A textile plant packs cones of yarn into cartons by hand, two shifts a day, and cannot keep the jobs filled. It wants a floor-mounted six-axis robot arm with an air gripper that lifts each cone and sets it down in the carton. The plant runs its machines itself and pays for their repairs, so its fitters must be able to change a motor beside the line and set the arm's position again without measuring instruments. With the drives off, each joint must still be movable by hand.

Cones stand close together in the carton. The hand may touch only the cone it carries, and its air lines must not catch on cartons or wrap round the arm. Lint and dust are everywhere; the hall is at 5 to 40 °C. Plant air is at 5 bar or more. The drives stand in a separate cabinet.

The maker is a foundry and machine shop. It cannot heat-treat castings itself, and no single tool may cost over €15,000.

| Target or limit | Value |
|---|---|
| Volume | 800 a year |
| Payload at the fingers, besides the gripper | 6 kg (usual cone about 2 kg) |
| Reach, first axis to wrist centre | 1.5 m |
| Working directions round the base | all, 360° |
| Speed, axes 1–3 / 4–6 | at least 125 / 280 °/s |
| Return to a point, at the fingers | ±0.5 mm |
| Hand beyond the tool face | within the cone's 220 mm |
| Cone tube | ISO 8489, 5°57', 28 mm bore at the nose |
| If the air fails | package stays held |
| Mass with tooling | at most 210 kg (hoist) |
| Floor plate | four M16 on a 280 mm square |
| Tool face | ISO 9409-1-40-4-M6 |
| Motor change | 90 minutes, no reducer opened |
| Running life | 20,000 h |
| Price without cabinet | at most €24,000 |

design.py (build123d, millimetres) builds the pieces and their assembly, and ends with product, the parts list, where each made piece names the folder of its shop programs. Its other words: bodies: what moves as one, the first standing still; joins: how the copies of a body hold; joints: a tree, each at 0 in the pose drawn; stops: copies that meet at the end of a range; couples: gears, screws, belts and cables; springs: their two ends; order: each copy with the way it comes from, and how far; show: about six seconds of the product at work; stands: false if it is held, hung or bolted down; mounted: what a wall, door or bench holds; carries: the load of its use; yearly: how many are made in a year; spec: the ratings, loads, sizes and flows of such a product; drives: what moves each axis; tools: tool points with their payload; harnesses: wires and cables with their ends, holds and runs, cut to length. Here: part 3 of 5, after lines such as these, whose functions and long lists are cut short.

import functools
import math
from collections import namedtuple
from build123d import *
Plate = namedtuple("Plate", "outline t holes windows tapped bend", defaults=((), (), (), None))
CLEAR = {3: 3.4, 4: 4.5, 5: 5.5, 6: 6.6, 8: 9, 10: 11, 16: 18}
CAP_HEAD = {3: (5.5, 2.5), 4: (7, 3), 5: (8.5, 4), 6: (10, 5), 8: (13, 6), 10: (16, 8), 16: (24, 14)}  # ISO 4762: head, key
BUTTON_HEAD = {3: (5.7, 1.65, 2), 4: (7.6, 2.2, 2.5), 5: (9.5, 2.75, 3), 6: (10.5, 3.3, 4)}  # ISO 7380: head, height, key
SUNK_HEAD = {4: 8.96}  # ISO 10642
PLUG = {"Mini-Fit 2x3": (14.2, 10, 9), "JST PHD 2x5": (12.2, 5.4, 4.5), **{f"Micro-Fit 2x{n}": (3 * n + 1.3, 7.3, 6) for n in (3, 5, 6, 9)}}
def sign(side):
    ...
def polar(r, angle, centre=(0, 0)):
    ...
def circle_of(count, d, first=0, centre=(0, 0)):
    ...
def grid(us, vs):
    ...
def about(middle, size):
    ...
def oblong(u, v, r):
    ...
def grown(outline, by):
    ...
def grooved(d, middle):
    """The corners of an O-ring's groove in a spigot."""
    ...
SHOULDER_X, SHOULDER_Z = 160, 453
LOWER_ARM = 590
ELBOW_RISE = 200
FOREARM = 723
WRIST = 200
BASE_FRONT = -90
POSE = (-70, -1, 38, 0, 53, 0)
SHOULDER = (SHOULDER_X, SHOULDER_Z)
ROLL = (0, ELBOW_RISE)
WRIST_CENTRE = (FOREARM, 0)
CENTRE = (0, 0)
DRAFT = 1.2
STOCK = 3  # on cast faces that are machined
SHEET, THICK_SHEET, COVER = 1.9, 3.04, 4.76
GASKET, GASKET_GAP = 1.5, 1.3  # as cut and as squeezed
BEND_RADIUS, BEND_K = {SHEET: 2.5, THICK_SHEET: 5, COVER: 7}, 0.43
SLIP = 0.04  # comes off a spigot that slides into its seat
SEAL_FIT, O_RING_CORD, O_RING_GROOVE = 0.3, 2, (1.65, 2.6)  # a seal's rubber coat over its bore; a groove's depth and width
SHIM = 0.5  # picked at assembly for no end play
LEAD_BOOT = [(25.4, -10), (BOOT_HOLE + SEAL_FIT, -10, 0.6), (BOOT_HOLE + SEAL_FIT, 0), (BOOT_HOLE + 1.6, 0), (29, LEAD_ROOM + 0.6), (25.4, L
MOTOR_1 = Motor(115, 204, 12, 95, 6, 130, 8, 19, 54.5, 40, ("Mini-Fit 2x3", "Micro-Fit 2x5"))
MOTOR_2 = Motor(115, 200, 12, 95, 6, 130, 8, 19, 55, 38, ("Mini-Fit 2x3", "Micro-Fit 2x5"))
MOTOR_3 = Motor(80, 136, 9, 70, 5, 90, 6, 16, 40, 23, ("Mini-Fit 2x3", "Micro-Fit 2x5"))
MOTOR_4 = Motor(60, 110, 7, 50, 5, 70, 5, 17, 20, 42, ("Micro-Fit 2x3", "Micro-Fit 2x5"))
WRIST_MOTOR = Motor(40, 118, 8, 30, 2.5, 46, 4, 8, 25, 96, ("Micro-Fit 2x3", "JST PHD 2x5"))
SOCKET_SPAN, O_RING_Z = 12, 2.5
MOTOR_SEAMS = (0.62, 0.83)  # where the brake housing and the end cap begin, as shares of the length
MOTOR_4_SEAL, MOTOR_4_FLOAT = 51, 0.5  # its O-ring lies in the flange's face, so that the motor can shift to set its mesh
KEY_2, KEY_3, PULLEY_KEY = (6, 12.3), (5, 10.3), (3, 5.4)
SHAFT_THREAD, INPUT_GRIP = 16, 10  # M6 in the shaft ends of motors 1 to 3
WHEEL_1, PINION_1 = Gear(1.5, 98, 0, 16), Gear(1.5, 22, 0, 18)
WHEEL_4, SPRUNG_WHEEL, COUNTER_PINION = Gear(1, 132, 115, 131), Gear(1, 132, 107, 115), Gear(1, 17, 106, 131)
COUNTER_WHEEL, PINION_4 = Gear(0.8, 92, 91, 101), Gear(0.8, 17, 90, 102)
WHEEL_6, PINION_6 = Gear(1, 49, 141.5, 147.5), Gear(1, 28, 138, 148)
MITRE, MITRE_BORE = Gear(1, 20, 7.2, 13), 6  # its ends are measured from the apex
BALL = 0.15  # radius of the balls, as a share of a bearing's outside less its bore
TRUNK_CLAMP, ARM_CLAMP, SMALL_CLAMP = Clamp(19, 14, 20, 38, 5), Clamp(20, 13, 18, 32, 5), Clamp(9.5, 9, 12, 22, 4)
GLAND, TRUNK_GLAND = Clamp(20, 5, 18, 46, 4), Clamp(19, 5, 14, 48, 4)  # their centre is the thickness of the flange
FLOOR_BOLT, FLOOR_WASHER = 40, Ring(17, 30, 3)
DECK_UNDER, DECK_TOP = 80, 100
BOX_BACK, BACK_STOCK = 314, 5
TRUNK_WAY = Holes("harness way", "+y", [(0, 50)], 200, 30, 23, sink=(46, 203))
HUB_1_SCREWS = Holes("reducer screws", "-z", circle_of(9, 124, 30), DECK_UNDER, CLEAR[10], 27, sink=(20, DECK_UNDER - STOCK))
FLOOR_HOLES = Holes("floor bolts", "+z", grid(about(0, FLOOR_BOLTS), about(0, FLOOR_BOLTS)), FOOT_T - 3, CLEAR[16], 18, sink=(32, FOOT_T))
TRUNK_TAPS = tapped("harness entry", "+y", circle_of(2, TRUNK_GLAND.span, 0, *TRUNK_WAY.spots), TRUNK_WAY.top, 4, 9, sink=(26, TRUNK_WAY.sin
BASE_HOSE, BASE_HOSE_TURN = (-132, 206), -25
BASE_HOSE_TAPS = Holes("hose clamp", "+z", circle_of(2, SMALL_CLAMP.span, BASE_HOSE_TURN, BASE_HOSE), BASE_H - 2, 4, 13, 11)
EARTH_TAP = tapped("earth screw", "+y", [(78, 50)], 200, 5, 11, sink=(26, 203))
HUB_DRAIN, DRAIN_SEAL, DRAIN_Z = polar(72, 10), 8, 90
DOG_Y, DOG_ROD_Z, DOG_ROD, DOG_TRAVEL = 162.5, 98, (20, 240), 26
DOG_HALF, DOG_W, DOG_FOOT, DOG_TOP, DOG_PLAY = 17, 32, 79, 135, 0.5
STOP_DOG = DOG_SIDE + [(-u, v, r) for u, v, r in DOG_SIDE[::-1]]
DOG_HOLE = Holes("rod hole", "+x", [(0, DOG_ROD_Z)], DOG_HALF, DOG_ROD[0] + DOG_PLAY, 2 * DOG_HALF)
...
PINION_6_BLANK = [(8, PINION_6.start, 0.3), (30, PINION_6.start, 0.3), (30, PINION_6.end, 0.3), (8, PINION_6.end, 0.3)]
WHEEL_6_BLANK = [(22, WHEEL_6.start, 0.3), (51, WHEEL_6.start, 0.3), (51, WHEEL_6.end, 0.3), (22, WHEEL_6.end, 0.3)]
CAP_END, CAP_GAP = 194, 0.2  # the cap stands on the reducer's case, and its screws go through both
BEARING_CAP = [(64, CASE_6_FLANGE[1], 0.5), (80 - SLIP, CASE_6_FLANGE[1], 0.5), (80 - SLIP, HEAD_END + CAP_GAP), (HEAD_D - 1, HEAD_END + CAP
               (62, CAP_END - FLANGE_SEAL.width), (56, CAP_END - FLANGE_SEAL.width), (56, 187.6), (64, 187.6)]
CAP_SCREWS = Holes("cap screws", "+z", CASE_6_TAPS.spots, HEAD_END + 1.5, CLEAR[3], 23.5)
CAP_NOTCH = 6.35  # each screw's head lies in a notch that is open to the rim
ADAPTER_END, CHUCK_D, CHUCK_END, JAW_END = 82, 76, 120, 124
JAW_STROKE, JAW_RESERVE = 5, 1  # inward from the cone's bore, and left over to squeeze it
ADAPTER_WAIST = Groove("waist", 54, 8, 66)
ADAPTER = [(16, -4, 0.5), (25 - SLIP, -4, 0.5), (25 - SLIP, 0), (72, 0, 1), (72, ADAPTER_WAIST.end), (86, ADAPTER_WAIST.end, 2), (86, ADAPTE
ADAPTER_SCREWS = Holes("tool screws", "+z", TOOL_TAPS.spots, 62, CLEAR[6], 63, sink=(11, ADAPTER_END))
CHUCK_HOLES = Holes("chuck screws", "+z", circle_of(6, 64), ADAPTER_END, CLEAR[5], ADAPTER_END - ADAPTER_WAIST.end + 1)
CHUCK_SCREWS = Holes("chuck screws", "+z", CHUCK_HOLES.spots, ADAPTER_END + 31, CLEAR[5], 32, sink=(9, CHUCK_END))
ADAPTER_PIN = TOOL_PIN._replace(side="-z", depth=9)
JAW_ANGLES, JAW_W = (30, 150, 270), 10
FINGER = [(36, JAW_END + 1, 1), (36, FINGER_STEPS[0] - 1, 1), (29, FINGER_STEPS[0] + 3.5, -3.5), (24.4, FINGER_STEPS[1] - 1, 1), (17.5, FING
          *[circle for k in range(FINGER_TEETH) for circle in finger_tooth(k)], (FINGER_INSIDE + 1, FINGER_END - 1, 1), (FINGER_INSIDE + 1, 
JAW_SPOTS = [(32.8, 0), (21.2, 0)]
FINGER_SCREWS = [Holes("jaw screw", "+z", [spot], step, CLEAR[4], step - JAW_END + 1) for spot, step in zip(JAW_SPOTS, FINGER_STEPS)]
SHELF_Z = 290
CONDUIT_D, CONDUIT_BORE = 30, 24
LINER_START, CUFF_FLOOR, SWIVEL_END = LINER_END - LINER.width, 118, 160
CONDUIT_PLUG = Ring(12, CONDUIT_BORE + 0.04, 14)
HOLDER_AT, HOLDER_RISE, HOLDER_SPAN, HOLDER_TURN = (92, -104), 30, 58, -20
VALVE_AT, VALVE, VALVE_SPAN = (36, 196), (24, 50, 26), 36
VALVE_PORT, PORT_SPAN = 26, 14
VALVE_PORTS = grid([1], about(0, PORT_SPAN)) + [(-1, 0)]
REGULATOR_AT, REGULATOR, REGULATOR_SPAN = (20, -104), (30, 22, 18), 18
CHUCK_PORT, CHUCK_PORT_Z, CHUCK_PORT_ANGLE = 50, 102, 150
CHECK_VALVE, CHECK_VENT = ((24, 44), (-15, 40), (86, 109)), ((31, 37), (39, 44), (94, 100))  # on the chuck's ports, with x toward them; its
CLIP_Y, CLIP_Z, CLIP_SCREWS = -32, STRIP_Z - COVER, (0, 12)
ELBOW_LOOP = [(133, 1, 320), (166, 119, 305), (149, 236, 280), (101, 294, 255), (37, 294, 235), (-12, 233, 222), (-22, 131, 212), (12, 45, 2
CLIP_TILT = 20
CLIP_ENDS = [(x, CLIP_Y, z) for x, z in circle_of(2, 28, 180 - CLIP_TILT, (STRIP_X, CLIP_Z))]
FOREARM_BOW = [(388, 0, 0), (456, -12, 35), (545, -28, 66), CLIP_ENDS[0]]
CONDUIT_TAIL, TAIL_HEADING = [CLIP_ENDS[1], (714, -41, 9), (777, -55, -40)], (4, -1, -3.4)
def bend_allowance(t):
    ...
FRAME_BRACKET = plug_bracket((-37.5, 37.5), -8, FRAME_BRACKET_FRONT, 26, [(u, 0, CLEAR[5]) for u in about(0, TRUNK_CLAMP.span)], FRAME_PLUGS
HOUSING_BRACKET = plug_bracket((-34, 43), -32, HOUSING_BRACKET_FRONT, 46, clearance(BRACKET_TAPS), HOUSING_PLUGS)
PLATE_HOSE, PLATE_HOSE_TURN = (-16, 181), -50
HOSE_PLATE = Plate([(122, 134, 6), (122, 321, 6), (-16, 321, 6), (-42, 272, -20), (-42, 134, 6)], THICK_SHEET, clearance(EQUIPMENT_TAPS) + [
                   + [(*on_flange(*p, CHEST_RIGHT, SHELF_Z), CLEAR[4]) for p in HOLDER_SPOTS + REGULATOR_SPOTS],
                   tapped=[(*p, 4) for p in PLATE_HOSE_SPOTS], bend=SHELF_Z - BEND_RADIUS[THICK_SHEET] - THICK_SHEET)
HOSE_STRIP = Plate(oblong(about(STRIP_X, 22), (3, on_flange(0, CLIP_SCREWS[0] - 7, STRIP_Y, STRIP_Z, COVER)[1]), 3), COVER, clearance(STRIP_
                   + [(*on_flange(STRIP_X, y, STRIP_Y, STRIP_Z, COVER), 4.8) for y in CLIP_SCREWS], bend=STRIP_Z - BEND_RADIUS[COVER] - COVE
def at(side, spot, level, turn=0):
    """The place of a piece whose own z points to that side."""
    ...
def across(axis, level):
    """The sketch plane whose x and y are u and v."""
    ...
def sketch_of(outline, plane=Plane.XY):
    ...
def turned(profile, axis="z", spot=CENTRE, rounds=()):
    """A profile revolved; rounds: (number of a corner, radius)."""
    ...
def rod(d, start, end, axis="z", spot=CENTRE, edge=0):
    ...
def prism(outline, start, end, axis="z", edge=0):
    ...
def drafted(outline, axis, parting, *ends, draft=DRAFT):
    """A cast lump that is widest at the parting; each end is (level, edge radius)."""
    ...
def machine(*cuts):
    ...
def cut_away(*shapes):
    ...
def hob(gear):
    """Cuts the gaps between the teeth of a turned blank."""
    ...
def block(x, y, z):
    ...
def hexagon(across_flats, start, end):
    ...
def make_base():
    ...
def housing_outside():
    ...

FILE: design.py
@functools.cache
def housing_rooms():
    with BuildPart() as body:
        add(prism(CHEST_ROOM, -65, CHEST_LEFT - 8, "y", edge=5))
        add(prism(oblong((-46, 74), (53, 86), 8), MOTOR_FACE + 4, CHEST_LEFT - 8, "y", edge=5))
        add(prism(oblong((-40, 54), (60, 100), 8), MOTOR_FACE + 4, CHEST_LEFT - 8, "y"))
        cut_away(prism(oblong((-18, 24), (-33, -13), 6), 60, BRACKET_TAPS.top + STOCK))
        cut_away(prism(oblong((-24, 24), (0, 2 * CHEST_LEFT), 6), 40, HOUSING_BOOTS[0].top + 7))
        cut_away(prism(oblong((-31, 54), (106, LID_Z + 10), 12), HOUSING_BOOTS[1].top - 7, CHEST_LEFT, "y"))
        add(prism(CHEST_MOUTH, LID_Z - 30, LID_Z + 20))
        add(prism(GEAR_ROOM, GEAR_FLOOR, GEAR_JOINT + 20, "x", edge=3))
        cut_away(rod(112, RETAINER_X, RETAINER_X + STOCK, "x", ROLL))
        add(turned([(0, BARREL_END - 20), (126, BARREL_END - 20), (126, CASE_FLANGE[1] - STOCK), (102, CASE_FLANGE[1] - STOCK), (102, -23), (0, -23)], "y"))
    return body.part


def make_upper_arm_housing():
    with BuildPart() as housing:
        add(housing_outside())
        cut_away(housing_rooms())
        machine(*HOUSING_CUTS, BRACKET_TAPS, RETAINER_SCREWS, BORE_CAP_TAPS, HOUSING_GAUGE)
    return housing.part


@functools.cache
def gear_cover_outside():
    with BuildPart() as body:
        add(drafted(GEAR_CASE, "x", GEAR_JOINT - STOCK, (GEAR_FRONT, 5), draft=2))
        for outline in SCALLOPS:
            cut_away(drafted(grown(outline, 1), "x", GEAR_FRONT + 1, (GEAR_COVER_SCREWS.sink[1], 1), draft=3))
        for outline in COVER_RIBS:
            add(drafted(outline, "x", GEAR_FRONT - 2, (GEAR_FRONT + 6, 2), draft=3))
        add(turned(NOSE, "x", ROLL, [(2, 5)]))
        add(drafted(oblong((-16, 16), (ELBOW_RISE + 50, ELBOW_RISE + 76), 5), "x", GEAR_FRONT - 8, (NOSE_END - 12, 3), draft=2))  # calibration pad
    return body.part


@functools.cache
def gear_cover_rooms():
    with BuildPart() as body:
        add(drafted(COVER_ROOM, "x", GEAR_JOINT - 4, (GEAR_FRONT - 9, 4), draft=3))
        add(turned([(0, GEAR_JOINT - 4), (100, GEAR_JOINT - 4), (96, NOSE_END + 3), (0, NOSE_END + 3)], "x", ROLL))
    return body.part


def make_gear_cover():
    with BuildPart() as cover:
        add(gear_cover_outside())
        cut_away(gear_cover_rooms())
        machine(*GEAR_COVER_CUTS, COVER_GAUGE)
    return cover.part


@functools.cache
def forearm_outside():
    parting = BELT_FACE + STOCK
    with BuildPart() as body:
        for x, half, inner, radius in BEAM_ROWS:
            lean = (parting - inner) / 20
            with BuildSketch(Plane.YZ.offset(x)) as section:
                Polygon((parting, -half), (parting, half), (inner, half - lean), (inner, lean - half), align=None)
                fillet(section.vertices().group_by(Axis.X)[0], radius)
        loft()
        add(drafted(ROOT, "y", parting, (ROOT_RIGHT - STOCK, 16), draft=1))
        add(drafted([(*WRIST_CENTRE, WRIST_D / 2 + 0.5)], "y", parting, (WRIST_INSIDE - 2, 3)))
        add(drafted(STRIP_PAD, "y", parting, (STRIP_Y - 5.5, 3), draft=2))
        add(drafted(BROW, "y", parting, (BROW_Y[0], 3), draft=2))
    return body.part


@functools.cache
def forearm_rooms():
    with BuildPart() as body:
        add(prism(ROOT_ROOM, *ROOT_ROOM_Y, "y", edge=6))
        cut_away(rod(SCREW_FACE.d - 1, SPINDLE_END, SCREW_FACE.floor + 2, "x"))
        add(prism(ROOT_MOUTH, ROOT_RIGHT - 20, 0, "y"))
        for outline, floor in BEAM_TROUGHS:
            add(drafted(outline, "y", BELT_FACE + STOCK + 1, (floor, 5), draft=3))
    return body.part


def make_forearm():
    with BuildPart() as forearm:
        add(forearm_outside())
        cut_away(forearm_rooms())
        machine(*FOREARM_CUTS, *FOREARM_DRILLED)
        machine(SCREW_FACE)
    return forearm.part


def belt_hood(wall=0):
    """The belt cover's chamfered hood, or with a wall the room under it."""
    levels = [(COVER_RIM, 0, BELT_FACE - 2 - wall), (COVER_RIM, 1, COVER_CREASE - wall / 2), (COVER_CROWN, -wall / 2, COVER_TOP - wall)]
    with BuildPart() as body:
        loft([sketch_of(grown(outline, -wall - less), across("y", y)) for outline, less, y in levels], ruled=True)
        fillet(body.faces().sort_by(Axis.Y)[-1].edges(), 8 - wall)
    return body.part


@functools.cache
def belt_cover_room():
    with BuildPart() as room:
        add(belt_hood(COVER_WALL))
        add(turned(WRIST_DISC_ROOM, "y", WRIST_CENTRE))
        add(drafted(grown(BLISTER, -3), "y", COVER_TOP - COVER_WALL - 1, (COVER_TOP + 3 - COVER_WALL, 1), draft=15))
        for u, v in BELT_COVER_TAPS.spots:
            toward = (u, v * 1.4) if u > WRIST_MOTOR_X else (u, v + 1) if u > BLISTER[0][0] else (u - 20, v * 1.2)
            cut_away(drafted([(u, v, 7), (*toward, 7)], "y", COVER_TOP, (BELT_FACE - 8, 0), draft=2))
    return room.part


@functools.cache
def belt_cover_outside():
    with BuildPart() as body:
        add(belt_hood())
        skin = belt_hood(-1) - belt_hood(0.8)
        cut_away(*[skin & block(about(x, COVER_SEAM_W), (0, 2 * COVER_TOP), about(0, 2 * WRIST_D)) for x in COVER_SEAMS])
        add(belt_hood(-2) & drafted(COVER_PAD, "y", COVER_CREASE - 2, (COVER_TOP + 2, 0), draft=3))
        add(drafted(BROW, "y", BELT_FACE - 2, (BROW_Y[1], 2), draft=2) - rod(BROW_SCOOP[0], 0, WRIST_D, spot=BROW_SCOOP[1]))
        cut_away(rod(80, COVER_TOP - 2, COVER_TOP + 1, "y", WRIST_CENTRE))
        add(turned(WRIST_DISC, "y", WRIST_CENTRE))
        add(drafted(BLISTER, "y", COVER_TOP - 1, (COVER_TOP + 3, 2), draft=15))
    return body.part


def make_belt_cover():
    with BuildPart() as cover:
        add(belt_cover_outside())
        cut_away(belt_cover_room())
        machine(*BELT_COVER_CUTS)
    return cover.part


@functools.cache
def tilt_housing_outside():
    with BuildPart() as body:
        add(drafted(TILT, "y", TILT_LEFT + 2, (TILT_RIGHT, 6)))
        split(bisect_by=Plane((NECK_END + STOCK, TILT_LEFT, 0), z_dir=(*polar(1, -DRAFT), 0)), keep=Keep.BOTTOM)
        cut_away(drafted([(0, 0, 32)], "y", TILT_RIGHT - 1, (TILT_FLOOR - STOCK, 4), draft=3))
    return body.part


def make_tilt_housing():
    with BuildPart() as housing:
        add(tilt_housing_outside())
        machine(*TILT_CUTS, TILT_GAUGE)
    return housing.part


def make_wrist_head():
    with BuildPart() as head:
        add(prism(HEAD, NECK_END, LOBE_END, "x"))
        chamfer(head.faces().sort_by(Axis.X)[0].edges(), HEAD_EDGE)
        add(rod(HEAD_D, LOBE_END, HEAD_END, "x"))
        machine(*HEAD_CUTS, CASE_6_TAPS)
    return head.part


# ---------------------------------------------------------------- turned pieces
def lathe_piece(profile, *cuts, gear=None, key=None, grooves=()):
    with BuildPart() as piece:
        add(turned(profile))
        for groove in grooves:
            cut_away(ring(groove.d, 2 * groove.d, groove.end - groove.start, groove.start))
        machine(*cuts)
        if key:
            cut_away(block((0, key[1]), about(0, key[0]), (gear.start, gear.end)))
        if gear:
            hob(gear)
    return piece.part


def make_cable_tube():
    return lathe_piece(CABLE_TUBE)


def make_centre_wheel():
    return lathe_piece(CENTRE_WHEEL, CENTRE_WHEEL_HOLES, gear=WHEEL_1)


def make_axis_1_pinion():
    return lathe_piece(PINION_1_BLANK, gear=PINION_1, key=KEY_1)


def make_spindle():
    return lathe_piece(SPINDLE, SPINDLE_COLLAR_TAPS, SPINDLE_END_TAPS, grooves=SPINDLE_GROOVES)


def make_preload_sleeve():
    return lathe_piece(PRELOAD_SLEEVE)


def make_spindle_wheel():
    return lathe_piece(wheel_blank(WHEEL_4), *SPINDLE_WHEEL_CUTS, gear=WHEEL_4)


def make_sprung_wheel():
    return lathe_piece(wheel_blank(SPRUNG_WHEEL), *SPRUNG_WHEEL_CUTS, gear=SPRUNG_WHEEL)


def make_wheel_spring():
    return ring(WHEEL_SPRING.outside - 2 * WHEEL_SPRING.wire, WHEEL_SPRING.outside, WHEEL_SPRING.fitted)


def make_countershaft():
    return lathe_piece(COUNTERSHAFT, gear=COUNTER_PINION)


def make_counter_wheel():
    return lathe_piece(COUNTER_WHEEL_BLANK, gear=COUNTER_WHEEL)


def make_axis_4_pinion():
    return lathe_piece(PINION_4_BLANK, PINION_PIN, gear=PINION_4)


def make_hose_liner():
    return ring(*LINER)


def make_hose_mouth():
    with BuildPart() as mouth:
        add(turned(HOSE_MOUTH))
        add(prism(MOUTH_FLANGE, LINER_START, MOUTH_END), mode=Mode.INTERSECT)
        machine(MOUTH_SCREWS)
    return mouth.part


def make_cross_shaft():
    return lathe_piece(CROSS_SHAFT, *CROSS_SHAFT_CUTS)


def make_drive_shaft():
    return lathe_piece(DRIVE_SHAFT, *DRIVE_SHAFT_CUTS)


def make_axis_6_pinion():
    return lathe_piece(PINION_6_BLANK, gear=PINION_6, key=PULLEY_KEY)


def make_axis_6_wheel():
    return lathe_piece(WHEEL_6_BLANK, gear=WHEEL_6, key=KEY_6)


def make_tool_flange():
    return lathe_piece(TOOL_FLANGE, TOOL_TAPS, TOOL_PIN, FLANGE_SCREWS)


def make_bearing_cap():
    with BuildPart() as cap:
        add(turned(BEARING_CAP))
        cut_away(*[prism([(u, v, CAP_NOTCH / 2), (2 * u, 2 * v, CAP_NOTCH / 2)], CAP_SCREWS.top, CAP_END) for u, v in CAP_SCREWS.spots])
        machine(CAP_SCREWS)
    return cap.part

def make_gripper_adapter():
    return lathe_piece(ADAPTER, ADAPTER_SCREWS, CHUCK_HOLES, ADAPTER_PIN, grooves=[ADAPTER_WAIST])


def pulley_radius(teeth):
    return round(teeth * BELT_PITCH / math.tau - PITCH_LINE, 2)


def pulley_stub(teeth):
    return math.floor(2 * (pulley_radius(teeth) - GROOVE_DEPTH) - 0.2)


def pulley_blank(teeth):
    """The small pulley is bored for a shaft; the large one has a spigot for the reducer's input."""
    d, stub = 2 * pulley_radius(teeth), pulley_stub(teeth)
    middle = [(PULLEY_BORE, PULLEY_W, 0.3)] if teeth == SMALL_TEETH else [(16 - SLIP, PULLEY_W), (16 - SLIP, PULLEY_W + 3, 0.3), (12, PULLEY_W + 3, 0.3)]
    return [(middle[-1][0], 0, 0.3), (d + 4, 0, 0.3), (d + 4, PULLEY_FLANGE, 0.5), (d, PULLEY_FLANGE), (d, PULLEY_TEETH_END), (stub, PULLEY_TEETH_END), (stub, PULLEY_W), *middle]


def pulley(teeth, staked=True):
    radius, stub, lip = pulley_radius(teeth), pulley_stub(teeth), PULLEY_TEETH_END + FLANGE_T
    with BuildPart() as wheel:
        add(turned(pulley_blank(teeth)))
        with BuildSketch(Plane.XY.offset(PULLEY_FLANGE)):
            with PolarLocations(radius - GROOVE_DEPTH + GROOVE_D, teeth):
                SlotOverall(2 * GROOVE_D, GROOVE_D)
        extrude(amount=PULLEY_W, mode=Mode.SUBTRACT)
        if teeth == SMALL_TEETH:
            cut_away(rod(3, 0, radius, "x", (0, SET_SCREW_Z)), block((0, PULLEY_KEY[1]), about(0, PULLEY_KEY[0]), (0, PULLEY_W)))
        else:
            machine(PULLEY_SCREWS)
        if staked:  # a ring punch sinks a groove and spreads the stub's edge over the flange
            add(ring(stub - 1, stub + 1, PULLEY_W - lip, lip))
            cut_away(turned([(stub - 2.6, PULLEY_W), (stub - 1.6, PULLEY_W - 0.65), (stub - 0.6, PULLEY_W)]))
    return wheel.part


@functools.cache
def make_motor_pulley():
    return pulley(SMALL_TEETH)


def make_axis_5_pulley():
    return pulley(LARGE_TEETH)


# ---------------------------------------------------------------- sheet pieces
def sheet_piece(plate):
    with BuildPart() as piece:
        extrude(sketch_of(plate.outline), plate.t, dir=(0, 0, 1))
        openings = [[(u, v, d / 2)] for u, v, d in (*plate.holes, *plate.tapped)] + list(plate.windows)
        if openings:
            cut_away(*[prism(opening, 0, plate.t) for opening in openings])
        if plate.bend:
            hinge, allowance = Axis((0, plate.bend, BEND_RADIUS[plate.t] + plate.t), (1, 0, 0)), bend_allowance(plate.t)
            flange = piece.part.split(Plane.XZ.offset(-plate.bend - allowance), Keep.BOTTOM)
            split(bisect_by=Plane.XZ.offset(-plate.bend), keep=Keep.TOP)
            revolve(piece.faces().sort_by(Axis.Y)[-1], hinge, 90)
            add(flange.translate((0, -allowance, 0)).rotate(hinge, 90))
    return piece.part


def make_connector_plate():
    return sheet_piece(BASE_COVER)


def make_base_gasket():
    return sheet_piece(BASE_GASKET)


def make_button_membrane():
    return sheet_piece(BUTTON_MEMBRANE)


def make_frame_cover():
    return sheet_piece(FRAME_COVER)


def make_frame_gasket():
    return sheet_piece(FRAME_GASKET)


def make_housing_cover():
    return sheet_piece(HOUSING_COVER)


def make_housing_gasket():
    return sheet_piece(HOUSING_GASKET)


def make_forearm_cover():
    return sheet_piece(ROOT_COVER)


def make_frame_plug_bracket():
    return sheet_piece(FRAME_BRACKET)


def make_housing_plug_bracket():
    return sheet_piece(HOUSING_BRACKET)


def make_arm_cover():
    return sheet_piece(ARM_COVER)


def pulley_flange(teeth):
    return Plate([(0, 0, pulley_radius(teeth) + 2)], FLANGE_T, [(0, 0, pulley_stub(teeth) + 0.1)])


def make_small_pulley_flange():
    return sheet_piece(pulley_flange(SMALL_TEETH))


def make_large_pulley_flange():
    return sheet_piece(pulley_flange(LARGE_TEETH))


def make_shoulder_washer():
    return sheet_piece(SHOULDER_WASHER)


def make_elbow_washer():
    return sheet_piece(ELBOW_WASHER)


def make_bearing_retainer():
    return sheet_piece(BEARING_RETAINER)


def make_drive_bearing_washer():
    return ring(*DRIVE_WASHER)


def make_motor_plate():
    return sheet_piece(MOTOR_PLATE)


def make_hose_plate():
    return sheet_piece(HOSE_PLATE)


def make_hose_strip():
    return sheet_piece(HOSE_STRIP)


def bare_board(size, fixing):
    return sheet_piece(Plate(oblong(about(0, size[0]), about(0, size[1]), BOARD_CORNER), BOARD_T, [(*p, 3.2) for p in fixing]))


def make_measurement_board():
    return bare_board(MEASURE_BOARD, MEASURE_FIXING)


def make_brake_release_board():
    return bare_board(BRAKE_BOARD, BRAKE_FIXING)


# ---------------------------------------------------------------- moulded and milled pieces
def window_outline(more):
    return grown(oblong(about(0, WINDOW[0]), about(0, WINDOW[1]), WINDOW_R), more - WINDOW_LEDGE)


def window_cap_hollow():
    return drafted(window_outline(CAP_SQUEEZE - CAP_WALL), "z", 0, (CAP_WALL - CAP_DEPTH, 1), draft=1)


def make_window_cap():
    with BuildPart() as cap:
        add(prism(window_outline(WINDOW_LEDGE - 0.3), -CAP_RIM, 0))
        add(prism(window_outline(CAP_SQUEEZE), CAP_WALL - CAP_DEPTH, 0))
        add(prism(window_outline(CAP_BARB), CAP_RIM - CAP_DEPTH, CAP_WALL - CAP_DEPTH))
        add(drafted(window_outline(CAP_BARB), "z", CAP_RIM - CAP_DEPTH, (-CAP_DEPTH, 0), draft=30))
        cut_away(window_cap_hollow())
    return cap.part


def make_damper():
    return lathe_piece(DAMPER)


def make_stop_buffer():
    return lathe_piece(STOP_BUFFER)


def hood_shape(wall=0):
    """The cable hood's box and tunnel, or with a wall the room in them, which is open at the front."""
    tunnel = oblong((0, BORE_CAP_X - BORE_CAP_T + 0.6 + 4 * wall), about(0, HOOD_TUNNEL - 2 * wall), 2)
    with BuildPart() as body:
        add(drafted(grown(CABLE_HOOD, -wall), "z", 0, (CABLE_HOOD_H - wall, 3.5 - wall), draft=2))
        add(drafted(tunnel, "z", 0, (HOOD_TUNNEL_H - wall, 1), draft=2))
    return body.part


def make_cable_hood():
    with BuildPart() as hood:
        add(hood_shape())
        add([drafted([(*spot, 6) for spot in CABLE_HOOD_SPOTS[k:k + 2]], "z", 0, (CABLE_HOOD_EAR, 0), draft=3) for k in (0, 2)])
        cut_away(hood_shape(CABLE_HOOD_WALL), *[drafted([(*spot, CLEAR[4] / 2 + 0.1)], "z", CABLE_HOOD_EAR, (0, 0), draft=2) for spot in CABLE_HOOD_SPOTS])
    return hood.part


def make_bore_cap():
    def eye(d, spot, flare):
        return turned([(0, -BORE_CAP_T), (d + flare, -BORE_CAP_T), (d, 0), (d + flare, BORE_CAP_SPIGOT), (0, BORE_CAP_SPIGOT)], "z", spot)

    ears = from_centre(BORE_CAP_TAPS, ROLL)
    with BuildPart() as cap:  # without the knife cut between its two eyes, by which the harness is laid in
        add(drafted(BORE_CAP, "z", 0, (-BORE_CAP_T, 1), draft=3))
        add(turned([(0, 0), (HOSE_WAY + SEAL_FIT, 0), (HOSE_WAY + SEAL_FIT, BORE_CAP_SPIGOT, 1), (0, BORE_CAP_SPIGOT)]))
        add([rod(11, 0, 0.4, spot=spot) for spot in ears])
        cut_away(eye(CONDUIT_D, CONDUIT_EYE, 3), eye(WRIST_BUNDLE, HARNESS_EYE, 0.4), *[eye(CLEAR[4], spot, 0.2) for spot in ears])
    return cap.part


def make_lead_boot():
    return lathe_piece(LEAD_BOOT)


def make_wrist_damper():
    with BuildPart() as damper:
        add(drafted(WRIST_DAMPER, "z", 0, (WRIST_DAMPER_H, 2), draft=3))
        _, sleeve, seat = DAMPER_SLEEVE
        hole = [(0, 0), (sleeve - 0.2, 0), (sleeve - 0.2, seat + 0.4), (9.4, seat + 0.4), (9.8, WRIST_DAMPER_H), (0, WRIST_DAMPER_H)]
        cut_away(*[turned(hole, "z", (u, -v)) for u, v in WRIST_DAMPER_TAPS.spots])
    return damper.part


def make_stop_dog():
    with BuildPart() as dog:
        add(prism(STOP_DOG, *about(0, DOG_W), "y"))
        machine(DOG_HOLE)
    return dog.part


@functools.cache
def make_finger():
    with BuildPart() as finger:
        add(prism(FINGER, -JAW_W / 2, JAW_W / 2, "y"))
        machine(*FINGER_SCREWS)
    return finger.part


# ---------------------------------------------------------------- bought: fasteners, bearings, seals
@functools.cache
def cap_screw(m, length):
    head, key = CAP_HEAD[m]
    with BuildPart() as screw:
        add(turned([(0, -length), (m, -length, min(0.12 * m, 0.6)), (m, 0), (head, 0), (head, m, m / 12), (0, m)]))
        cut_away(hexagon(key, 0.45 * m, m))
    return screw.part


@functools.cache
def button_screw(m, length):
    head, height, key = BUTTON_HEAD[m]
    with BuildPart() as screw:
        add(turned([(0, -length), (m, -length, 0.1 * m), (m, 0), (head, 0), (head, 0.15 * height), (0.9 * head, 0.4 * height), (0.72 * head, 0.75 * height),
                    (0.48 * head, height), (0, height)]))
        cut_away(hexagon(key, 0.4 * height, height))
    return screw.part


def countersunk_screw(m, length):
    head = SUNK_HEAD[m]
    with BuildPart() as screw:
        add(turned([(0, -length), (m, -length, 0.1 * m), (m, (m - head) / 2), (head, 0), (0, 0)]))
        cut_away(hexagon(BUTTON_HEAD[m][2], -0.44 * m, 0))
    return screw.part


@functools.cache
def set_screw(m, length):
    with BuildPart() as screw:
        add(turned([(0, -length), (m, -length, 0.12 * m), (m, 0), (0, 0)]))
        cut_away(hexagon(m / 2, -m / 2, 0))
    return screw.part


def dowel(d, length):
    return lathe_piece([(0, 0), (d, 0, d / 10), (d, length, d / 10), (0, length)])


def parallel_key(size, length):
    return prism([(0, v, size / 2) for v in about(0, length - size)], 0, size)


def ring(bore, outside, width, start=0):
    return lathe_piece([(bore, start), (outside, start), (outside, start + width), (bore, start + width)])


def inner_ring(size):
    """With its deep groove."""
    with BuildPart() as inner:
        add(ring(size.bore, size.bore + 0.32 * (size.outside - size.bore), size.width))
        with Locations((0, 0, size.width / 2)):
            Torus((size.bore + size.outside) / 4, BALL * (size.outside - size.bore) + 0.03, mode=Mode.SUBTRACT)
    return inner.part


def outer_ring(size):
    """With its row of balls, and its shields, which stand back from the faces."""
    race, shoulder = (size.bore + share * (size.outside - size.bore) for share in (0.32, 0.7))
    with BuildPart() as outer:
        add(lathe_piece([(race + 0.06, 0.3), (shoulder, 0.3), (shoulder, 0), (size.outside, 0), (size.outside, size.width), (shoulder, size.width),
                         (shoulder, size.width - 0.3), (race + 0.06, size.width - 0.3)]))
        with Locations((0, 0, size.width / 2)):
            Torus((size.bore + size.outside) / 4, BALL * (size.outside - size.bore))
    return outer.part


def circlip(groove):
    with BuildPart() as clip:
        add(rod(groove.d + 10, 0, CIRCLIP_T, spot=(-1.6, 0)))
        add(prism(oblong((groove.d / 2 - 5, groove.d / 2 + 7.5), (-10, 10), 3), 0, CIRCLIP_T))
        cut_away(rod(groove.d, 0, CIRCLIP_T), block((0, groove.d), (-2, 2), (0, CIRCLIP_T)), *[rod(3, 0, CIRCLIP_T, spot=(groove.d / 2 + 3.5, v)) for v in (-6, 6)])
    return clip.part


def shim(bore, bearing):
    return ring(bore, bearing.outside - 0.1, SHIM)


def lip_seal(size):
    bore, outside, width = size
    coat, lip = outside + SEAL_FIT, bore - 0.6
    return lathe_piece([(bore + 1, 0), (coat, 0), (coat, width, 0.5), (outside - 4, width), (outside - 4, 2), (bore + 4, 2), (bore + 4, width - 1), (lip, width - 1), (lip, width - 2.5)])


def v_ring(seat):
    bore = seat - 1  # sold a tenth smaller and stretched on
    return lathe_piece([(bore, 0), (seat + 9, 0), (seat + 9, 5), (seat + 3, 6), (seat + 7, 11.5), (seat + 6, 12.4), (seat + 3, 12.4), (bore, 6)])


def o_ring(bore):
    with BuildPart() as seal:
        Torus((bore + O_RING_CORD) / 2, O_RING_CORD / 2)
    return seal.part


def end_cap(size):
    """Rubber-coated steel, pushed into a bore; its face is at z = 0."""
    return lathe_piece([(0, 0), (size.outside + SEAL_FIT, 0, 0.5), (size.outside + SEAL_FIT, -size.width, 0.5), (size.bore, -size.width), (size.bore, -2), (0, -2)])


def lock_nut(m):
    flats, body, height = {4: (7, 3.2, 5), 5: (8, 4.7, 6.2)}[m]
    with BuildPart() as nut:
        add([hexagon(flats, 0, body), turned([(0, body), (flats - 0.4, body), (flats - 0.4, height, 0.5), (0, height)])])
        cut_away(rod(m, 0, height))
    return nut.part


def standoff():
    with BuildPart() as post:
        add(hexagon(5.5, 0, STANDOFF))
        cut_away(rod(3, 0, STANDOFF))
    return post.part


def push_button():
    with BuildPart() as button:
        add(block(about(0, 10.1), about(0, 10.1), (0, 6.4)))
        add(turned([(0, 6.4), (4, 6.4), (4, 7.6), (6.5, 7.6), (6.5, BUTTON_H, 0.5), (0, BUTTON_H)]))
    return button.part


def oil_plug(head=0):
    """With a socket, or with a hexagon head of that height."""
    with BuildPart() as plug:
        add(turned([(0, -8), (10, -8, 0.6), (10, 0), (14, 0), (14, 3, 0.5), (0, 3)]))
        if head:
            add(hexagon(11, 3, 3 + head))
        else:
            cut_away(hexagon(5, -2, 3))
    return plug.part


# ---------------------------------------------------------------- bought: servo motors (flange face at z = 0, shaft toward +z, leads or sockets toward +x), insides
def motor_zones(motor):
    """Where the magnets, the brake and the resolver lie along the shaft."""
    return [(-a * motor.length, -b * motor.length) for a, b in ((0.58, 0.14), (0.8, 0.66), (0.95, 0.86))]


def motor_sockets(motor):
    return [(motor.size / 2, way * min(SOCKET_SPAN, motor.size / 3) / 2, -motor.sockets) for way in (-1, 1)]


@functools.cache
def motor_case(motor, *boxes, ribs=(), plugs=()):
    half, corner = motor.size / 2, motor.circle / 2 * math.sqrt(0.5)
    notch = corner - CAP_HEAD[motor.screw][0] / 2 - 1
    magnets, brake, resolver = motor_zones(motor)
    small = motor is WRIST_MOTOR
    with BuildPart() as case:
        add(prism(oblong((-half, half), (-half, half), motor.size / 8), -motor.length, 0))
        fillet(case.faces().sort_by(Axis.Z)[0].edges(), motor.size / 25)
        for share in MOTOR_SEAMS:
            seam = about(-share * motor.length, 1.2)
            cut_away(rod(2 * motor.size, *seam) - prism(oblong(about(0, motor.size - 2), about(0, motor.size - 2), motor.size / 8), *seam))
        if not small:
            with PolarLocations(0, 4):
                add(prism(oblong((notch, motor.size), (notch, motor.size), motor.screw), -motor.length, -motor.flange), mode=Mode.SUBTRACT)
        for x, y, z in boxes:
            add(prism(oblong(x, y, 8), *z, edge=5))
        for rib in ribs:
            add(rod(*rib, edge=1.5))
        for side, spot, d in plugs:
            add(at(side, spot, sign(side) * half) * (rod(d, -3, 3, edge=1) - hexagon(d / 2, 0.3, 3)))
        add(turned([(0, 0), (motor.pilot - SLIP, 0), (motor.pilot - SLIP, motor.pilot_h, 0.5), (0, motor.pilot_h)]))
        if motor is MOTOR_4:
            cut_away(ring(MOTOR_4_SEAL - 0.6, MOTOR_4_SEAL - 0.6 + 2 * O_RING_GROOVE[1], O_RING_GROOVE[0], -O_RING_GROOVE[0]))
        elif not small:
            cut_away(turned(grooved(motor.pilot, O_RING_Z)))
        for spot in circle_of(4, 0.72 * motor.size):  # the end cap's sunk screws
            cut_away(Pos(*spot, -motor.length) * ring(motor.screw, motor.screw + 2, 2), Pos(*spot, -motor.length) * hexagon(motor.screw / 2, 0, 1.5))
        cut_away(rod(motor.shaft + 0.08, resolver[0], motor.pilot_h), rod(0.5 * motor.size + 1, magnets[0] - 0.1, magnets[1] + 0.1))
        cut_away(rod(0.62 * motor.size, *brake), rod(0.45 * motor.size, *resolver))
        cut_away(*[rod(motor.screw if small else CLEAR[motor.screw], -motor.flange, 0, spot=p) for p in circle_of(2 if small else 4, motor.circle, 45)])
        for (x, y, z), plug in zip(motor_sockets(motor), motor.plugs if small else ()):
            cut_away(block((x - PLUG[plug][2], x), about(y, PLUG[plug][1]), about(z, PLUG[plug][0])))
    return case.part


def motor_rotor(motor, key=None):
    magnets, _, resolver = motor_zones(motor)
    with BuildPart() as rotor:
        add(turned([(0, resolver[0] + 1), (motor.shaft, resolver[0] + 1), (motor.shaft, magnets[0]), (0.5 * motor.size, magnets[0]), (0.5 * motor.size, magnets[1]),
                    (motor.shaft, magnets[1]), (motor.shaft, motor.reach, 0.5), (0, motor.reach)]))
        if motor is MOTOR_1:
            cut_away(ring(PINION_1_BORE - SLIP / 2, motor.size, PINION_1.end, MOTOR_1_Z - PINION_1_Z - PINION_1.end))
        if motor in (MOTOR_1, MOTOR_2, MOTOR_3):
            cut_away(rod(6, motor.reach - SHAFT_THREAD, motor.reach))
        if key:
            add(block((key[1] - 0.2 - key[0], key[1] - 0.2), about(0, key[0]), (motor.reach - 20, motor.reach - 2)))
        if motor is MOTOR_4:
            cut_away(rod(PINION_4_SHANK, 0, motor.reach), rod(PINION_PIN.d, -motor.shaft, motor.shaft, "x", (0, PINION_PIN_X - GEAR_BACK)))
    return rotor.part


def motor_brake(motor):
    start, end = motor_zones(motor)[1]
    return ring(motor.shaft + 1, 0.62 * motor.size, end - start, start)


def motor_resolver(motor):
    start, end = motor_zones(motor)[2]
    return ring(motor.shaft + 1, 0.45 * motor.size, end - start, start)


# ---------------------------------------------------------------- bought: reducers and gears
def bored(profile, axis="z", spots=(), d=0, span=None):
    with BuildPart() as part:
        add(turned(profile, axis))
        if spots:
            cut_away(*[rod(d, *span, axis, spot) for spot in spots])
    return part.part


def flatted(profile, d, span):
    with BuildPart() as shaft:
        add(turned(profile))
        cut_away(block((d / 2 - SHAFT_FLAT, d), about(0, d), span))
    return shaft.part


def from_centre(holes, centre):
    return [(u - centre[0], v - centre[1]) for u, v in holes.spots]


def cycloid_case(size, spots, screw):
    flange, spigot, hub, _ = size
    front, back = CASE_FLANGE
    return bored([(hub + 0.1, BARREL_END + 2), (spigot - 2, BARREL_END + 2), (spigot - 2, front), (flange, front), (flange, back, 0.5), (spigot - SLIP, back), *grooved(spigot, CASE_SEAL),
                  (spigot - SLIP, CASE_BACK, 1), (hub + 0.1, CASE_BACK), (hub + 0.1, -33.95), (hub + 6.1, -33.95), (hub + 6.1, -64.05), (hub + 0.1, -64.05)], "z", spots, CLEAR[screw], CASE_FLANGE)


def cycloid_hub(size, spots):
    hub, gear = size[2:]
    return bored([(0, HUB_FACE), (hub - SLIP, HUB_FACE, 0.5), (hub - SLIP, -64), (hub + 6, -64), (hub + 6, -34), (hub, -34), (hub, CASE_BACK - 1), (gear + 1, CASE_BACK - 1),
                  (gear + 1, -62), (0, -62)], "z", spots, 10, HUB_THREAD)


def cycloid_input(size, motor, key):
    bottom = motor.reach
    with BuildPart() as gear:
        add(turned([(motor.shaft, 12), (size[3], 12), (size[3], 72, 1), (11, 72), (11, bottom + INPUT_GRIP), (CLEAR[6], bottom + INPUT_GRIP), (CLEAR[6], bottom), (motor.shaft, bottom)]))
        cut_away(block((0, key[1]), about(0, key[0]), (12, bottom)))
    return gear.part


def gearbox_input():
    with BuildPart() as shaft:
        add(turned(INPUT_6))
        add(block((10, KEY_6[1] - 0.2), about(0, KEY_6[0]), (WHEEL_6.start, WHEEL_6.end)))
    return shaft.part


@functools.cache
def mitre_gear():
    """Its apex is the origin; the teeth shrink toward it."""
    pitch = MITRE.module * MITRE.teeth / 2
    with BuildPart() as gear:
        add(turned([(0, MITRE.start), (2 * MITRE.start - 2.8, MITRE.start), (2 * pitch - 2, pitch + 1.1), (2 * pitch - 4, pitch + 2), (10, pitch + 2), (10, MITRE.end), (0, MITRE.end)]))
        cut_away(flatted([(0, 0), (MITRE_BORE, 0), (MITRE_BORE, MITRE.end), (0, MITRE.end)], MITRE_BORE + SLIP, (0, MITRE.end)))
        with BuildPart(mode=Mode.PRIVATE) as tooth:
            for size in (MITRE.start / pitch, 1):
                with BuildSketch(Plane((pitch * size, 0, pitch * size), x_dir=(1, 0, -1), z_dir=(1, 0, 1))):
                    flank = [(h * MITRE.module * size, w * MITRE.module * size) for h, w in ((-1.7, 0.92), (-0.6, 0.88), (0, 0.72), (0.9, 0.3))]
                    Polygon(*[(h, -w) for h, w in flank], *flank[::-1], align=None)
            loft(ruled=True)
        with PolarLocations(0, MITRE.teeth):
            add(tooth.part)
    return gear.part


def timing_belt(teeth):
    path = [(0, 0, pulley_radius(SMALL_TEETH)), (BELT_CENTRES, 0, pulley_radius(teeth))]
    with BuildPart() as belt:  # its back only, without teeth
        extrude(sketch_of(grown(path, BELT_BACK)) - sketch_of(path), BELT_WIDTH, dir=(0, 0, 1))
    return belt.part


# ---------------------------------------------------------------- bought: cable and air fittings
@functools.cache
def cable_clamp(size):
    with BuildPart() as clamp:  # its two halves as one
        add(prism(oblong(about(0, size.span + 2.2 * size.screw), about(0, size.length), 2), 0, clamp_height(size)))
        cut_away(rod(size.bore, *about(0, size.length), "y", (0, size.centre)))
        cut_away(*[rod(CLEAR[size.screw], 0, clamp_height(size), spot=(u, 0)) for u in about(0, size.span)])
    return clamp.part


def clamp_height(size):
    return math.ceil(size.centre + size.bore / 2 + 2)


def gland_flange(size, spot=CENTRE, turn=0):
    return [(*polar(reach, turn + 90 * k, spot), r) for k, (reach, r) in enumerate([(size.span / 2, 6), (1, size.bore / 2 + 9)] * 2)]


def cable_entry(size=GLAND):
    with BuildPart() as entry:  # its two halves as one
        add(prism(gland_flange(size), 0, size.centre))
        add(turned([(0, 0), (size.bore + 14, 0), (size.bore + 10, size.length, 1), (0, size.length)]))
        cut_away(rod(size.bore, 0, size.length), *[rod(CLEAR[size.screw], 0, size.centre, spot=(u, 0)) for u in about(0, size.span)])
    return entry.part


def membrane_grommet():
    """Its membrane is drawn as the slanting harness stretches it."""
    with BuildPart() as grommet:
        add(prism(CABLE_SLOT, 0, COVER))
        add(prism(grown(CABLE_SLOT, 3), COVER, COVER + 1.5))
        add(drafted(grown(CABLE_SLOT, 0.8), "z", 0, (-2, 0), draft=30))
        cut_away(prism(grown(CABLE_SLOT, -2), -2, COVER - 1), prism(grown(CABLE_SLOT, -2), COVER, COVER + 1.5))
        cut_away(Pos(GROMMET_X, 0, COVER - 0.5) * Rot(0, 45, 0) * rod(WRIST_BUNDLE, -7, 7))
    return grommet.part


def power_socket():
    with BuildPart() as socket:
        add(prism(oblong(about(0, 93), about(0, 43), 4), 0, 4))
        add(prism(oblong(about(0, 73), about(0, 43), 4), 0, 28))
        add(prism(oblong(about(0, POWER_CUT[0] - 2), about(0, POWER_CUT[1] - 2), 3), -SOCKET_BACK, 0))
        cut_away(prism(oblong(about(0, 66), about(0, 36), 2), 14, 28))
        add([rod(6, way * 21, way * 27, "y", (u, 16)) for u in (-22, 22) for way in (-1, 1)])
        cut_away(*[rod(CLEAR[4], 0, 4, spot=p) for p in grid(about(0, POWER_FIXING[0]), about(0, POWER_FIXING[1]))])
    return socket.part


def signal_socket():
    with BuildPart() as socket:
        add(prism(oblong(about(0, 26), about(0, 26), 3), 0, 3))
        add(turned([(0, -SOCKET_BACK), (SIGNAL_CUT - 0.4, -SOCKET_BACK), (SIGNAL_CUT - 0.4, 8), (22, 8), (22, 22, 1), (18, 22), (18, 10), (0, 10)]))
        cut_away(*[rod(CLEAR[3], 0, 3, spot=p) for p in grid(about(0, SIGNAL_FIXING), about(0, SIGNAL_FIXING))])
    return socket.part


def battery():
    with BuildPart() as pack:
        add(prism(oblong(about(0, BATTERY[0]), about(0, BATTERY[1]), 4), 0, BATTERY[2]))
        add(prism([(0, v, 4) for v in about(0, BATTERY_FIXING)], 0, 3))
        cut_away(*[rod(CLEAR[3], 0, 3, spot=(0, v)) for v in about(0, BATTERY_FIXING)])
    return pack.part


def conduit_holder():
    with BuildPart() as holder:
        add(prism(oblong(about(0, HOLDER_SPAN + 10), about(0, 26), 4), 0, 7))
        add(turned([(CONDUIT_D, -20), (46, -20, 2), (46, -12), (54, -12, 2), (54, 10, 2), (46, 10), (46, 18, 2), (40, 18), (38, 26), (CONDUIT_D, 26)], "y", (0, HOLDER_RISE)))
        cut_away(*[rod(4, 0, 7, spot=(u, 0)) for u in about(0, HOLDER_SPAN)])
    return holder.part


def conduit_clip():
    """Its lug lies under the strip, whose underside is z = 0."""
    with BuildPart() as clip:
        add(block(about(0, 20), (CLIP_Y - 28, CLIP_SCREWS[1] + 6), (-8, 0)))
        add(rod(CONDUIT_D + 14, -13, 13, "x", (CLIP_Y, 0), edge=3).rotate(Axis.Y, CLIP_TILT))
        cut_away(rod(CONDUIT_D, -14, 14, "x", (CLIP_Y, 0)).rotate(Axis.Y, CLIP_TILT), *[rod(4, -8, 0, spot=(0, y)) for y in CLIP_SCREWS])
    return clip.part


def conduit(path):
    with BuildPart() as hose:
        with BuildSketch(Plane(path @ 0, z_dir=path % 0)):
            Circle(CONDUIT_D / 2)
            Circle(CONDUIT_BORE / 2, mode=Mode.SUBTRACT)
        sweep(path=path)
    return hose.part


@functools.cache
def elbow_path():
    holder, heading = Vector(*HOLDER_AT, SHELF_Z + HOLDER_RISE), Vector(polar(1, 90 + HOLDER_TURN))
    with BuildLine() as path:
        held = Line(holder - heading * 20, holder + heading * 28)
        Spline(held @ 1, *ELBOW_LOOP, tangents=(heading, (1, 0, 0)), tangent_scalars=(1, 1))
        Line(ELBOW_LOOP[-1], (CUFF_FLOOR, *ROLL))
    return path.wire()


def forearm_path():
    with BuildLine() as path:
        Line((SWIVEL_END, 0, 0), FOREARM_BOW[0])
        held = Line(*CLIP_ENDS)
        Spline(*FOREARM_BOW, tangents=((1, 0, 0), held % 0), tangent_scalars=(1, 1))
        Spline(*CONDUIT_TAIL, tangents=(held % 1, Vector(TAIL_HEADING).normalized()), tangent_scalars=(1, 1))
    return path.wire()


def air_valve():
    with BuildPart() as valve:
        add(prism(oblong(about(0, VALVE[0]), about(0, VALVE[1]), 2), 0, VALVE[2]))
        add(prism(oblong(about(0, 22), (VALVE[1] / 2, VALVE[1] / 2 + 26), 4), 2, VALVE[2] + 6, edge=2))
        add([rod(12, 0, way * VALVE_PORT, "x", (y, VALVE[2] / 2), edge=1) for way, y in VALVE_PORTS])
        cut_away(*[rod(4, 0, 10, spot=(0, v)) for v in about(0, VALVE_SPAN)])
    return valve.part


def air_regulator():
    with BuildPart() as regulator:
        add(prism(oblong(about(0, REGULATOR[0]), about(0, REGULATOR[1]), 3), 0, REGULATOR[2]))
        add(rod(14, REGULATOR[2] - 2, REGULATOR[2] + 9, edge=1.5))
        add([rod(11, -VALVE_PORT, 0, "y", (u, REGULATOR[2] / 2 + 2), edge=1) for u in about(0, REGULATOR_SPAN)])
        cut_away(*[rod(4, 0, 7, spot=(u, 0)) for u in about(0, REGULATOR_SPAN)])
    return regulator.part


def air_chuck():
    with BuildPart() as chuck:
        add(turned([(0, ADAPTER_END), (CHUCK_D, ADAPTER_END), (CHUCK_D, CHUCK_END, 3), (0, CHUCK_END)]))
        with PolarLocations(0, 3, JAW_ANGLES[0]):
            add(block((3, CHUCK_D), about(0, JAW_W + 0.1), (CHUCK_END - 10, CHUCK_END)), mode=Mode.SUBTRACT)
            add(block((12 - JAW_STROKE, 33 + JAW_RESERVE), about(0, JAW_W + 6.1), (CHUCK_END - 10.05, CHUCK_END - 4.95)), mode=Mode.SUBTRACT)
        add([rod(11, 0, CHUCK_PORT, "x", (y, CHUCK_PORT_Z), edge=1).rotate(Axis.Z, CHUCK_PORT_ANGLE) for y in about(0, PORT_SPAN)])
        add([block(*size).rotate(Axis.Z, CHUCK_PORT_ANGLE) for size in (CHECK_VALVE, CHECK_VENT)])
        machine(CHUCK_SCREWS)
    return chuck.part


def chuck_jaw():
    with BuildPart() as jaw:
        add(block((12, 37), about(0, JAW_W), (CHUCK_END - 9.9, JAW_END)))
        add(block((12, 33), about(0, JAW_W + 6), (CHUCK_END - 10, CHUCK_END - 5)))
        cut_away(*[rod(4, JAW_END - 10, JAW_END, spot=p) for p in JAW_SPOTS])
    return jaw.part

# ---------------------------------------------------------------- where the links stand
BASE = Pos(0, 0, FLOOR_BOLT - FLOOR_WASHER.width - FLOOR_HOLES.top)  # the sole lies this far above the tips of the floor bolts
FRAME = BASE * Rot(0, 0, BASE_FRONT + POSE[0])
ARM = FRAME * Pos(SHOULDER_X, 0, SHOULDER_Z) * Rot(0, POSE[1], 0)
HOUSING = ARM * Pos(0, 0, LOWER_ARM) * Rot(0, POSE[2], 0)
FORE = HOUSING * Pos(0, 0, ELBOW_RISE) * Rot(POSE[3], 0, 0)
TILTED = FORE * Pos(FOREARM, 0, 0) * Rot(0, POSE[4], 0)
TOOL = TILTED * at("+x", CENTRE, WRIST, POSE[5])
MOTORS = [FRAME * at("-z", MOTOR_1_AT, MOTOR_1_Z, 90), FRAME * at("-y", SHOULDER, MOTOR_FACE, -90), HOUSING * at("-y", CENTRE, MOTOR_FACE, 90),
          HOUSING * at("+x", MOTOR_4_AT, GEAR_BACK, 180), FORE * at("+y", MOTOR_5_AT, BELT_FACE, 180), FORE * at("+y", MOTOR_6_AT, BELT_FACE, 180)]


def spot_in(link, *place):
    return [round(c, 3) for c in (link * Pos(*place)).position]


def way_in(link, *direction):
    return [round(c, 6) for c in (link * Pos(*direction)).position - link.position]


def meshed(gear, mate, angle, mate_turn=0):
    """The turn of a gear whose centre lies at that angle from its mate's."""
    return angle + 180 + (180 + (angle - mate_turn) * mate.teeth) / gear.teeth


def placed(link, side, spots, level, piece):
    return [link * at(side, spot, level) * piece for spot in spots]


def screwed(link, holes, grip, screw):
    """Screws in a group of holes, with their heads so far above its mouth."""
    return placed(link, holes.side, holes.spots, holes.top + sign(holes.side) * grip, screw)


LID = GASKET_GAP + COVER
PLATE_IN, PLATE_OUT = BOX_BACK + GASKET_GAP, BOX_BACK + LID
BOARD_Y = PLATE_IN - STANDOFF
WHEEL_1_PLACE = FRAME * Pos(0, 0, WHEEL_1_Z)
PINION_1_TURN = meshed(PINION_1, WHEEL_1, MOTOR_1_ANGLE)
ROLL_AXIS = FORE * at("+x", CENTRE, 0)
SPRING_PLACES = [ROLL_AXIS * Rot(0, 0, 90 * k) * at("+y", (SPRING_RADIUS, WHEEL_4.start), -SPRING_POCKET[0] / 2) for k in range(4)]
COUNTER_AXIS = HOUSING * at("+x", COUNTER_AT, 0)
PINION_4_AXIS = HOUSING * at("+x", MOTOR_4_AT, 0, meshed(PINION_4, COUNTER_WHEEL, MOTOR_4_ANGLE))
FLANGE_AXIS = TILTED * at("+x", CENTRE, 0)
DRIVE_6_AXIS = TILTED * at("+x", DRIVE_6, 0, 180 / MITRE.teeth)
CROSS_AXIS = TILTED * at("+y", CENTRE, 0)
WRIST_AXIS = FORE * at("+y", WRIST_CENTRE, 0)
MOTOR_PULLEYS = [FORE * at("+y", MOTOR_5_AT, PULLEY_5_Y, 180), FORE * at("+y", MOTOR_6_AT, PULLEY_6_Y, 180)]
PULLEY_5 = FORE * at("-y", WRIST_CENTRE, PULLEY_5_Y + PULLEY_W)
PULLEY_6 = TILTED * at("-y", CENTRE, PULLEY_6_Y + PULLEY_W)
WHEEL_6_AXIS = FLANGE_AXIS * Rot(0, 0, meshed(WHEEL_6, PINION_6, 180, 180 / MITRE.teeth))
FRAME_BRACKET_PLACE = FRAME * at("-y", (0, FRAME_CLAMP_Z), FRAME_CLAMP_Y - clamp_height(TRUNK_CLAMP), 180)
HOUSING_BRACKET_PLACE = HOUSING * Pos(0, 0, BRACKET_TAPS.top)
DOG_PLACE = BASE * Pos(0, DOG_Y, 0)
BELT_SLOPE = math.degrees(math.asin(WRIST_MOTOR_Z / BELT_CENTRES))
VALVE_PLACE = HOUSING * at("-y", VALVE_AT, CHEST_RIGHT - THICK_SHEET)
REGULATOR_PLACE = HOUSING * at("+z", REGULATOR_AT, SHELF_Z)
BASE_CLAMP = BASE * at("+z", BASE_HOSE, BASE_HOSE_TAPS.top, BASE_HOSE_TURN)
PLATE_CLAMP = HOUSING * at("-y", PLATE_HOSE, CHEST_RIGHT - THICK_SHEET, PLATE_HOSE_TURN)
HOLDER_PLACE = HOUSING * at("+z", HOLDER_AT, SHELF_Z, HOLDER_TURN)
CLIP_PLACE = FORE * Pos(STRIP_X, 0, CLIP_Z)
PLUG_PLACES = [HOLDER_PLACE * at("+y", (0, HOLDER_RISE), -20), HOUSING * at("-x", ROLL, CUFF_FLOOR), CLIP_PLACE * Rot(0, CLIP_TILT, 0) * at("+x", (CLIP_Y, 0), -CONDUIT_PLUG.width / 2)]
JAWS = [TOOL * Rot(0, 0, angle) for angle in JAW_ANGLES]

if __name__ == "__main__":
    window_cap = make_window_cap()
    assembly = Compound(children=[
        BASE * make_base(),  # Base-1
        *screwed(BASE, FLOOR_HOLES, 0, ring(*FLOOR_WASHER)),  # Floor washer
        *screwed(BASE, FLOOR_HOLES, FLOOR_WASHER.width, cap_screw(16, FLOOR_BOLT)),  # Floor bolt
        BASE * make_cable_tube(),  # Cable tube-1
        BASE * Pos(0, 0, DECK_TOP + O_RING_GROOVE[1] / 2) * o_ring(56),  # Tube foot seal-1
        BASE * (bored(HUB_1, "z", HUB_1_SCREWS.spots, 10, HUB_1_THREAD) - rod(6, DECK_TOP, WHEEL_1_Z, spot=HUB_DRAIN)),  # Axis 1 reducer hub-1
        BASE * Pos(*HUB_DRAIN, DECK_TOP - O_RING_GROOVE[0] / 2) * o_ring(DRAIN_SEAL),  # Drain seal-1
        DOG_PLACE * make_stop_dog(),  # Stop dog-1
        DOG_PLACE * at("+x", (0, DOG_ROD_Z), -DOG_ROD[1] / 2) * dowel(*DOG_ROD),  # Stop rod-1
        *[DOG_PLACE * at(side, (0, DOG_ROD_Z), sign(side) * BUFFER_X) * make_stop_buffer() for side in ("-x", "+x")],  # Stop buffer
        *screwed(BASE, HUB_1_SCREWS, 0, cap_screw(10, 40)),  # Base screw
        *screwed(BASE, TRUNK_WAY, 0, cable_entry(TRUNK_GLAND)),  # Trunk entry
        *screwed(BASE, TRUNK_TAPS, TRUNK_GLAND.centre, cap_screw(4, 12)),  # Trunk entry screw
        *screwed(BASE, EARTH_TAP, 0, ring(5.3, 10, 1)),  # Earth washer
        *screwed(BASE, EARTH_TAP, 1, cap_screw(5, 8)),  # Earth screw
        BASE * at("-y", CENTRE, BOX_BACK + GASKET) * make_base_gasket(),  # Base gasket-1
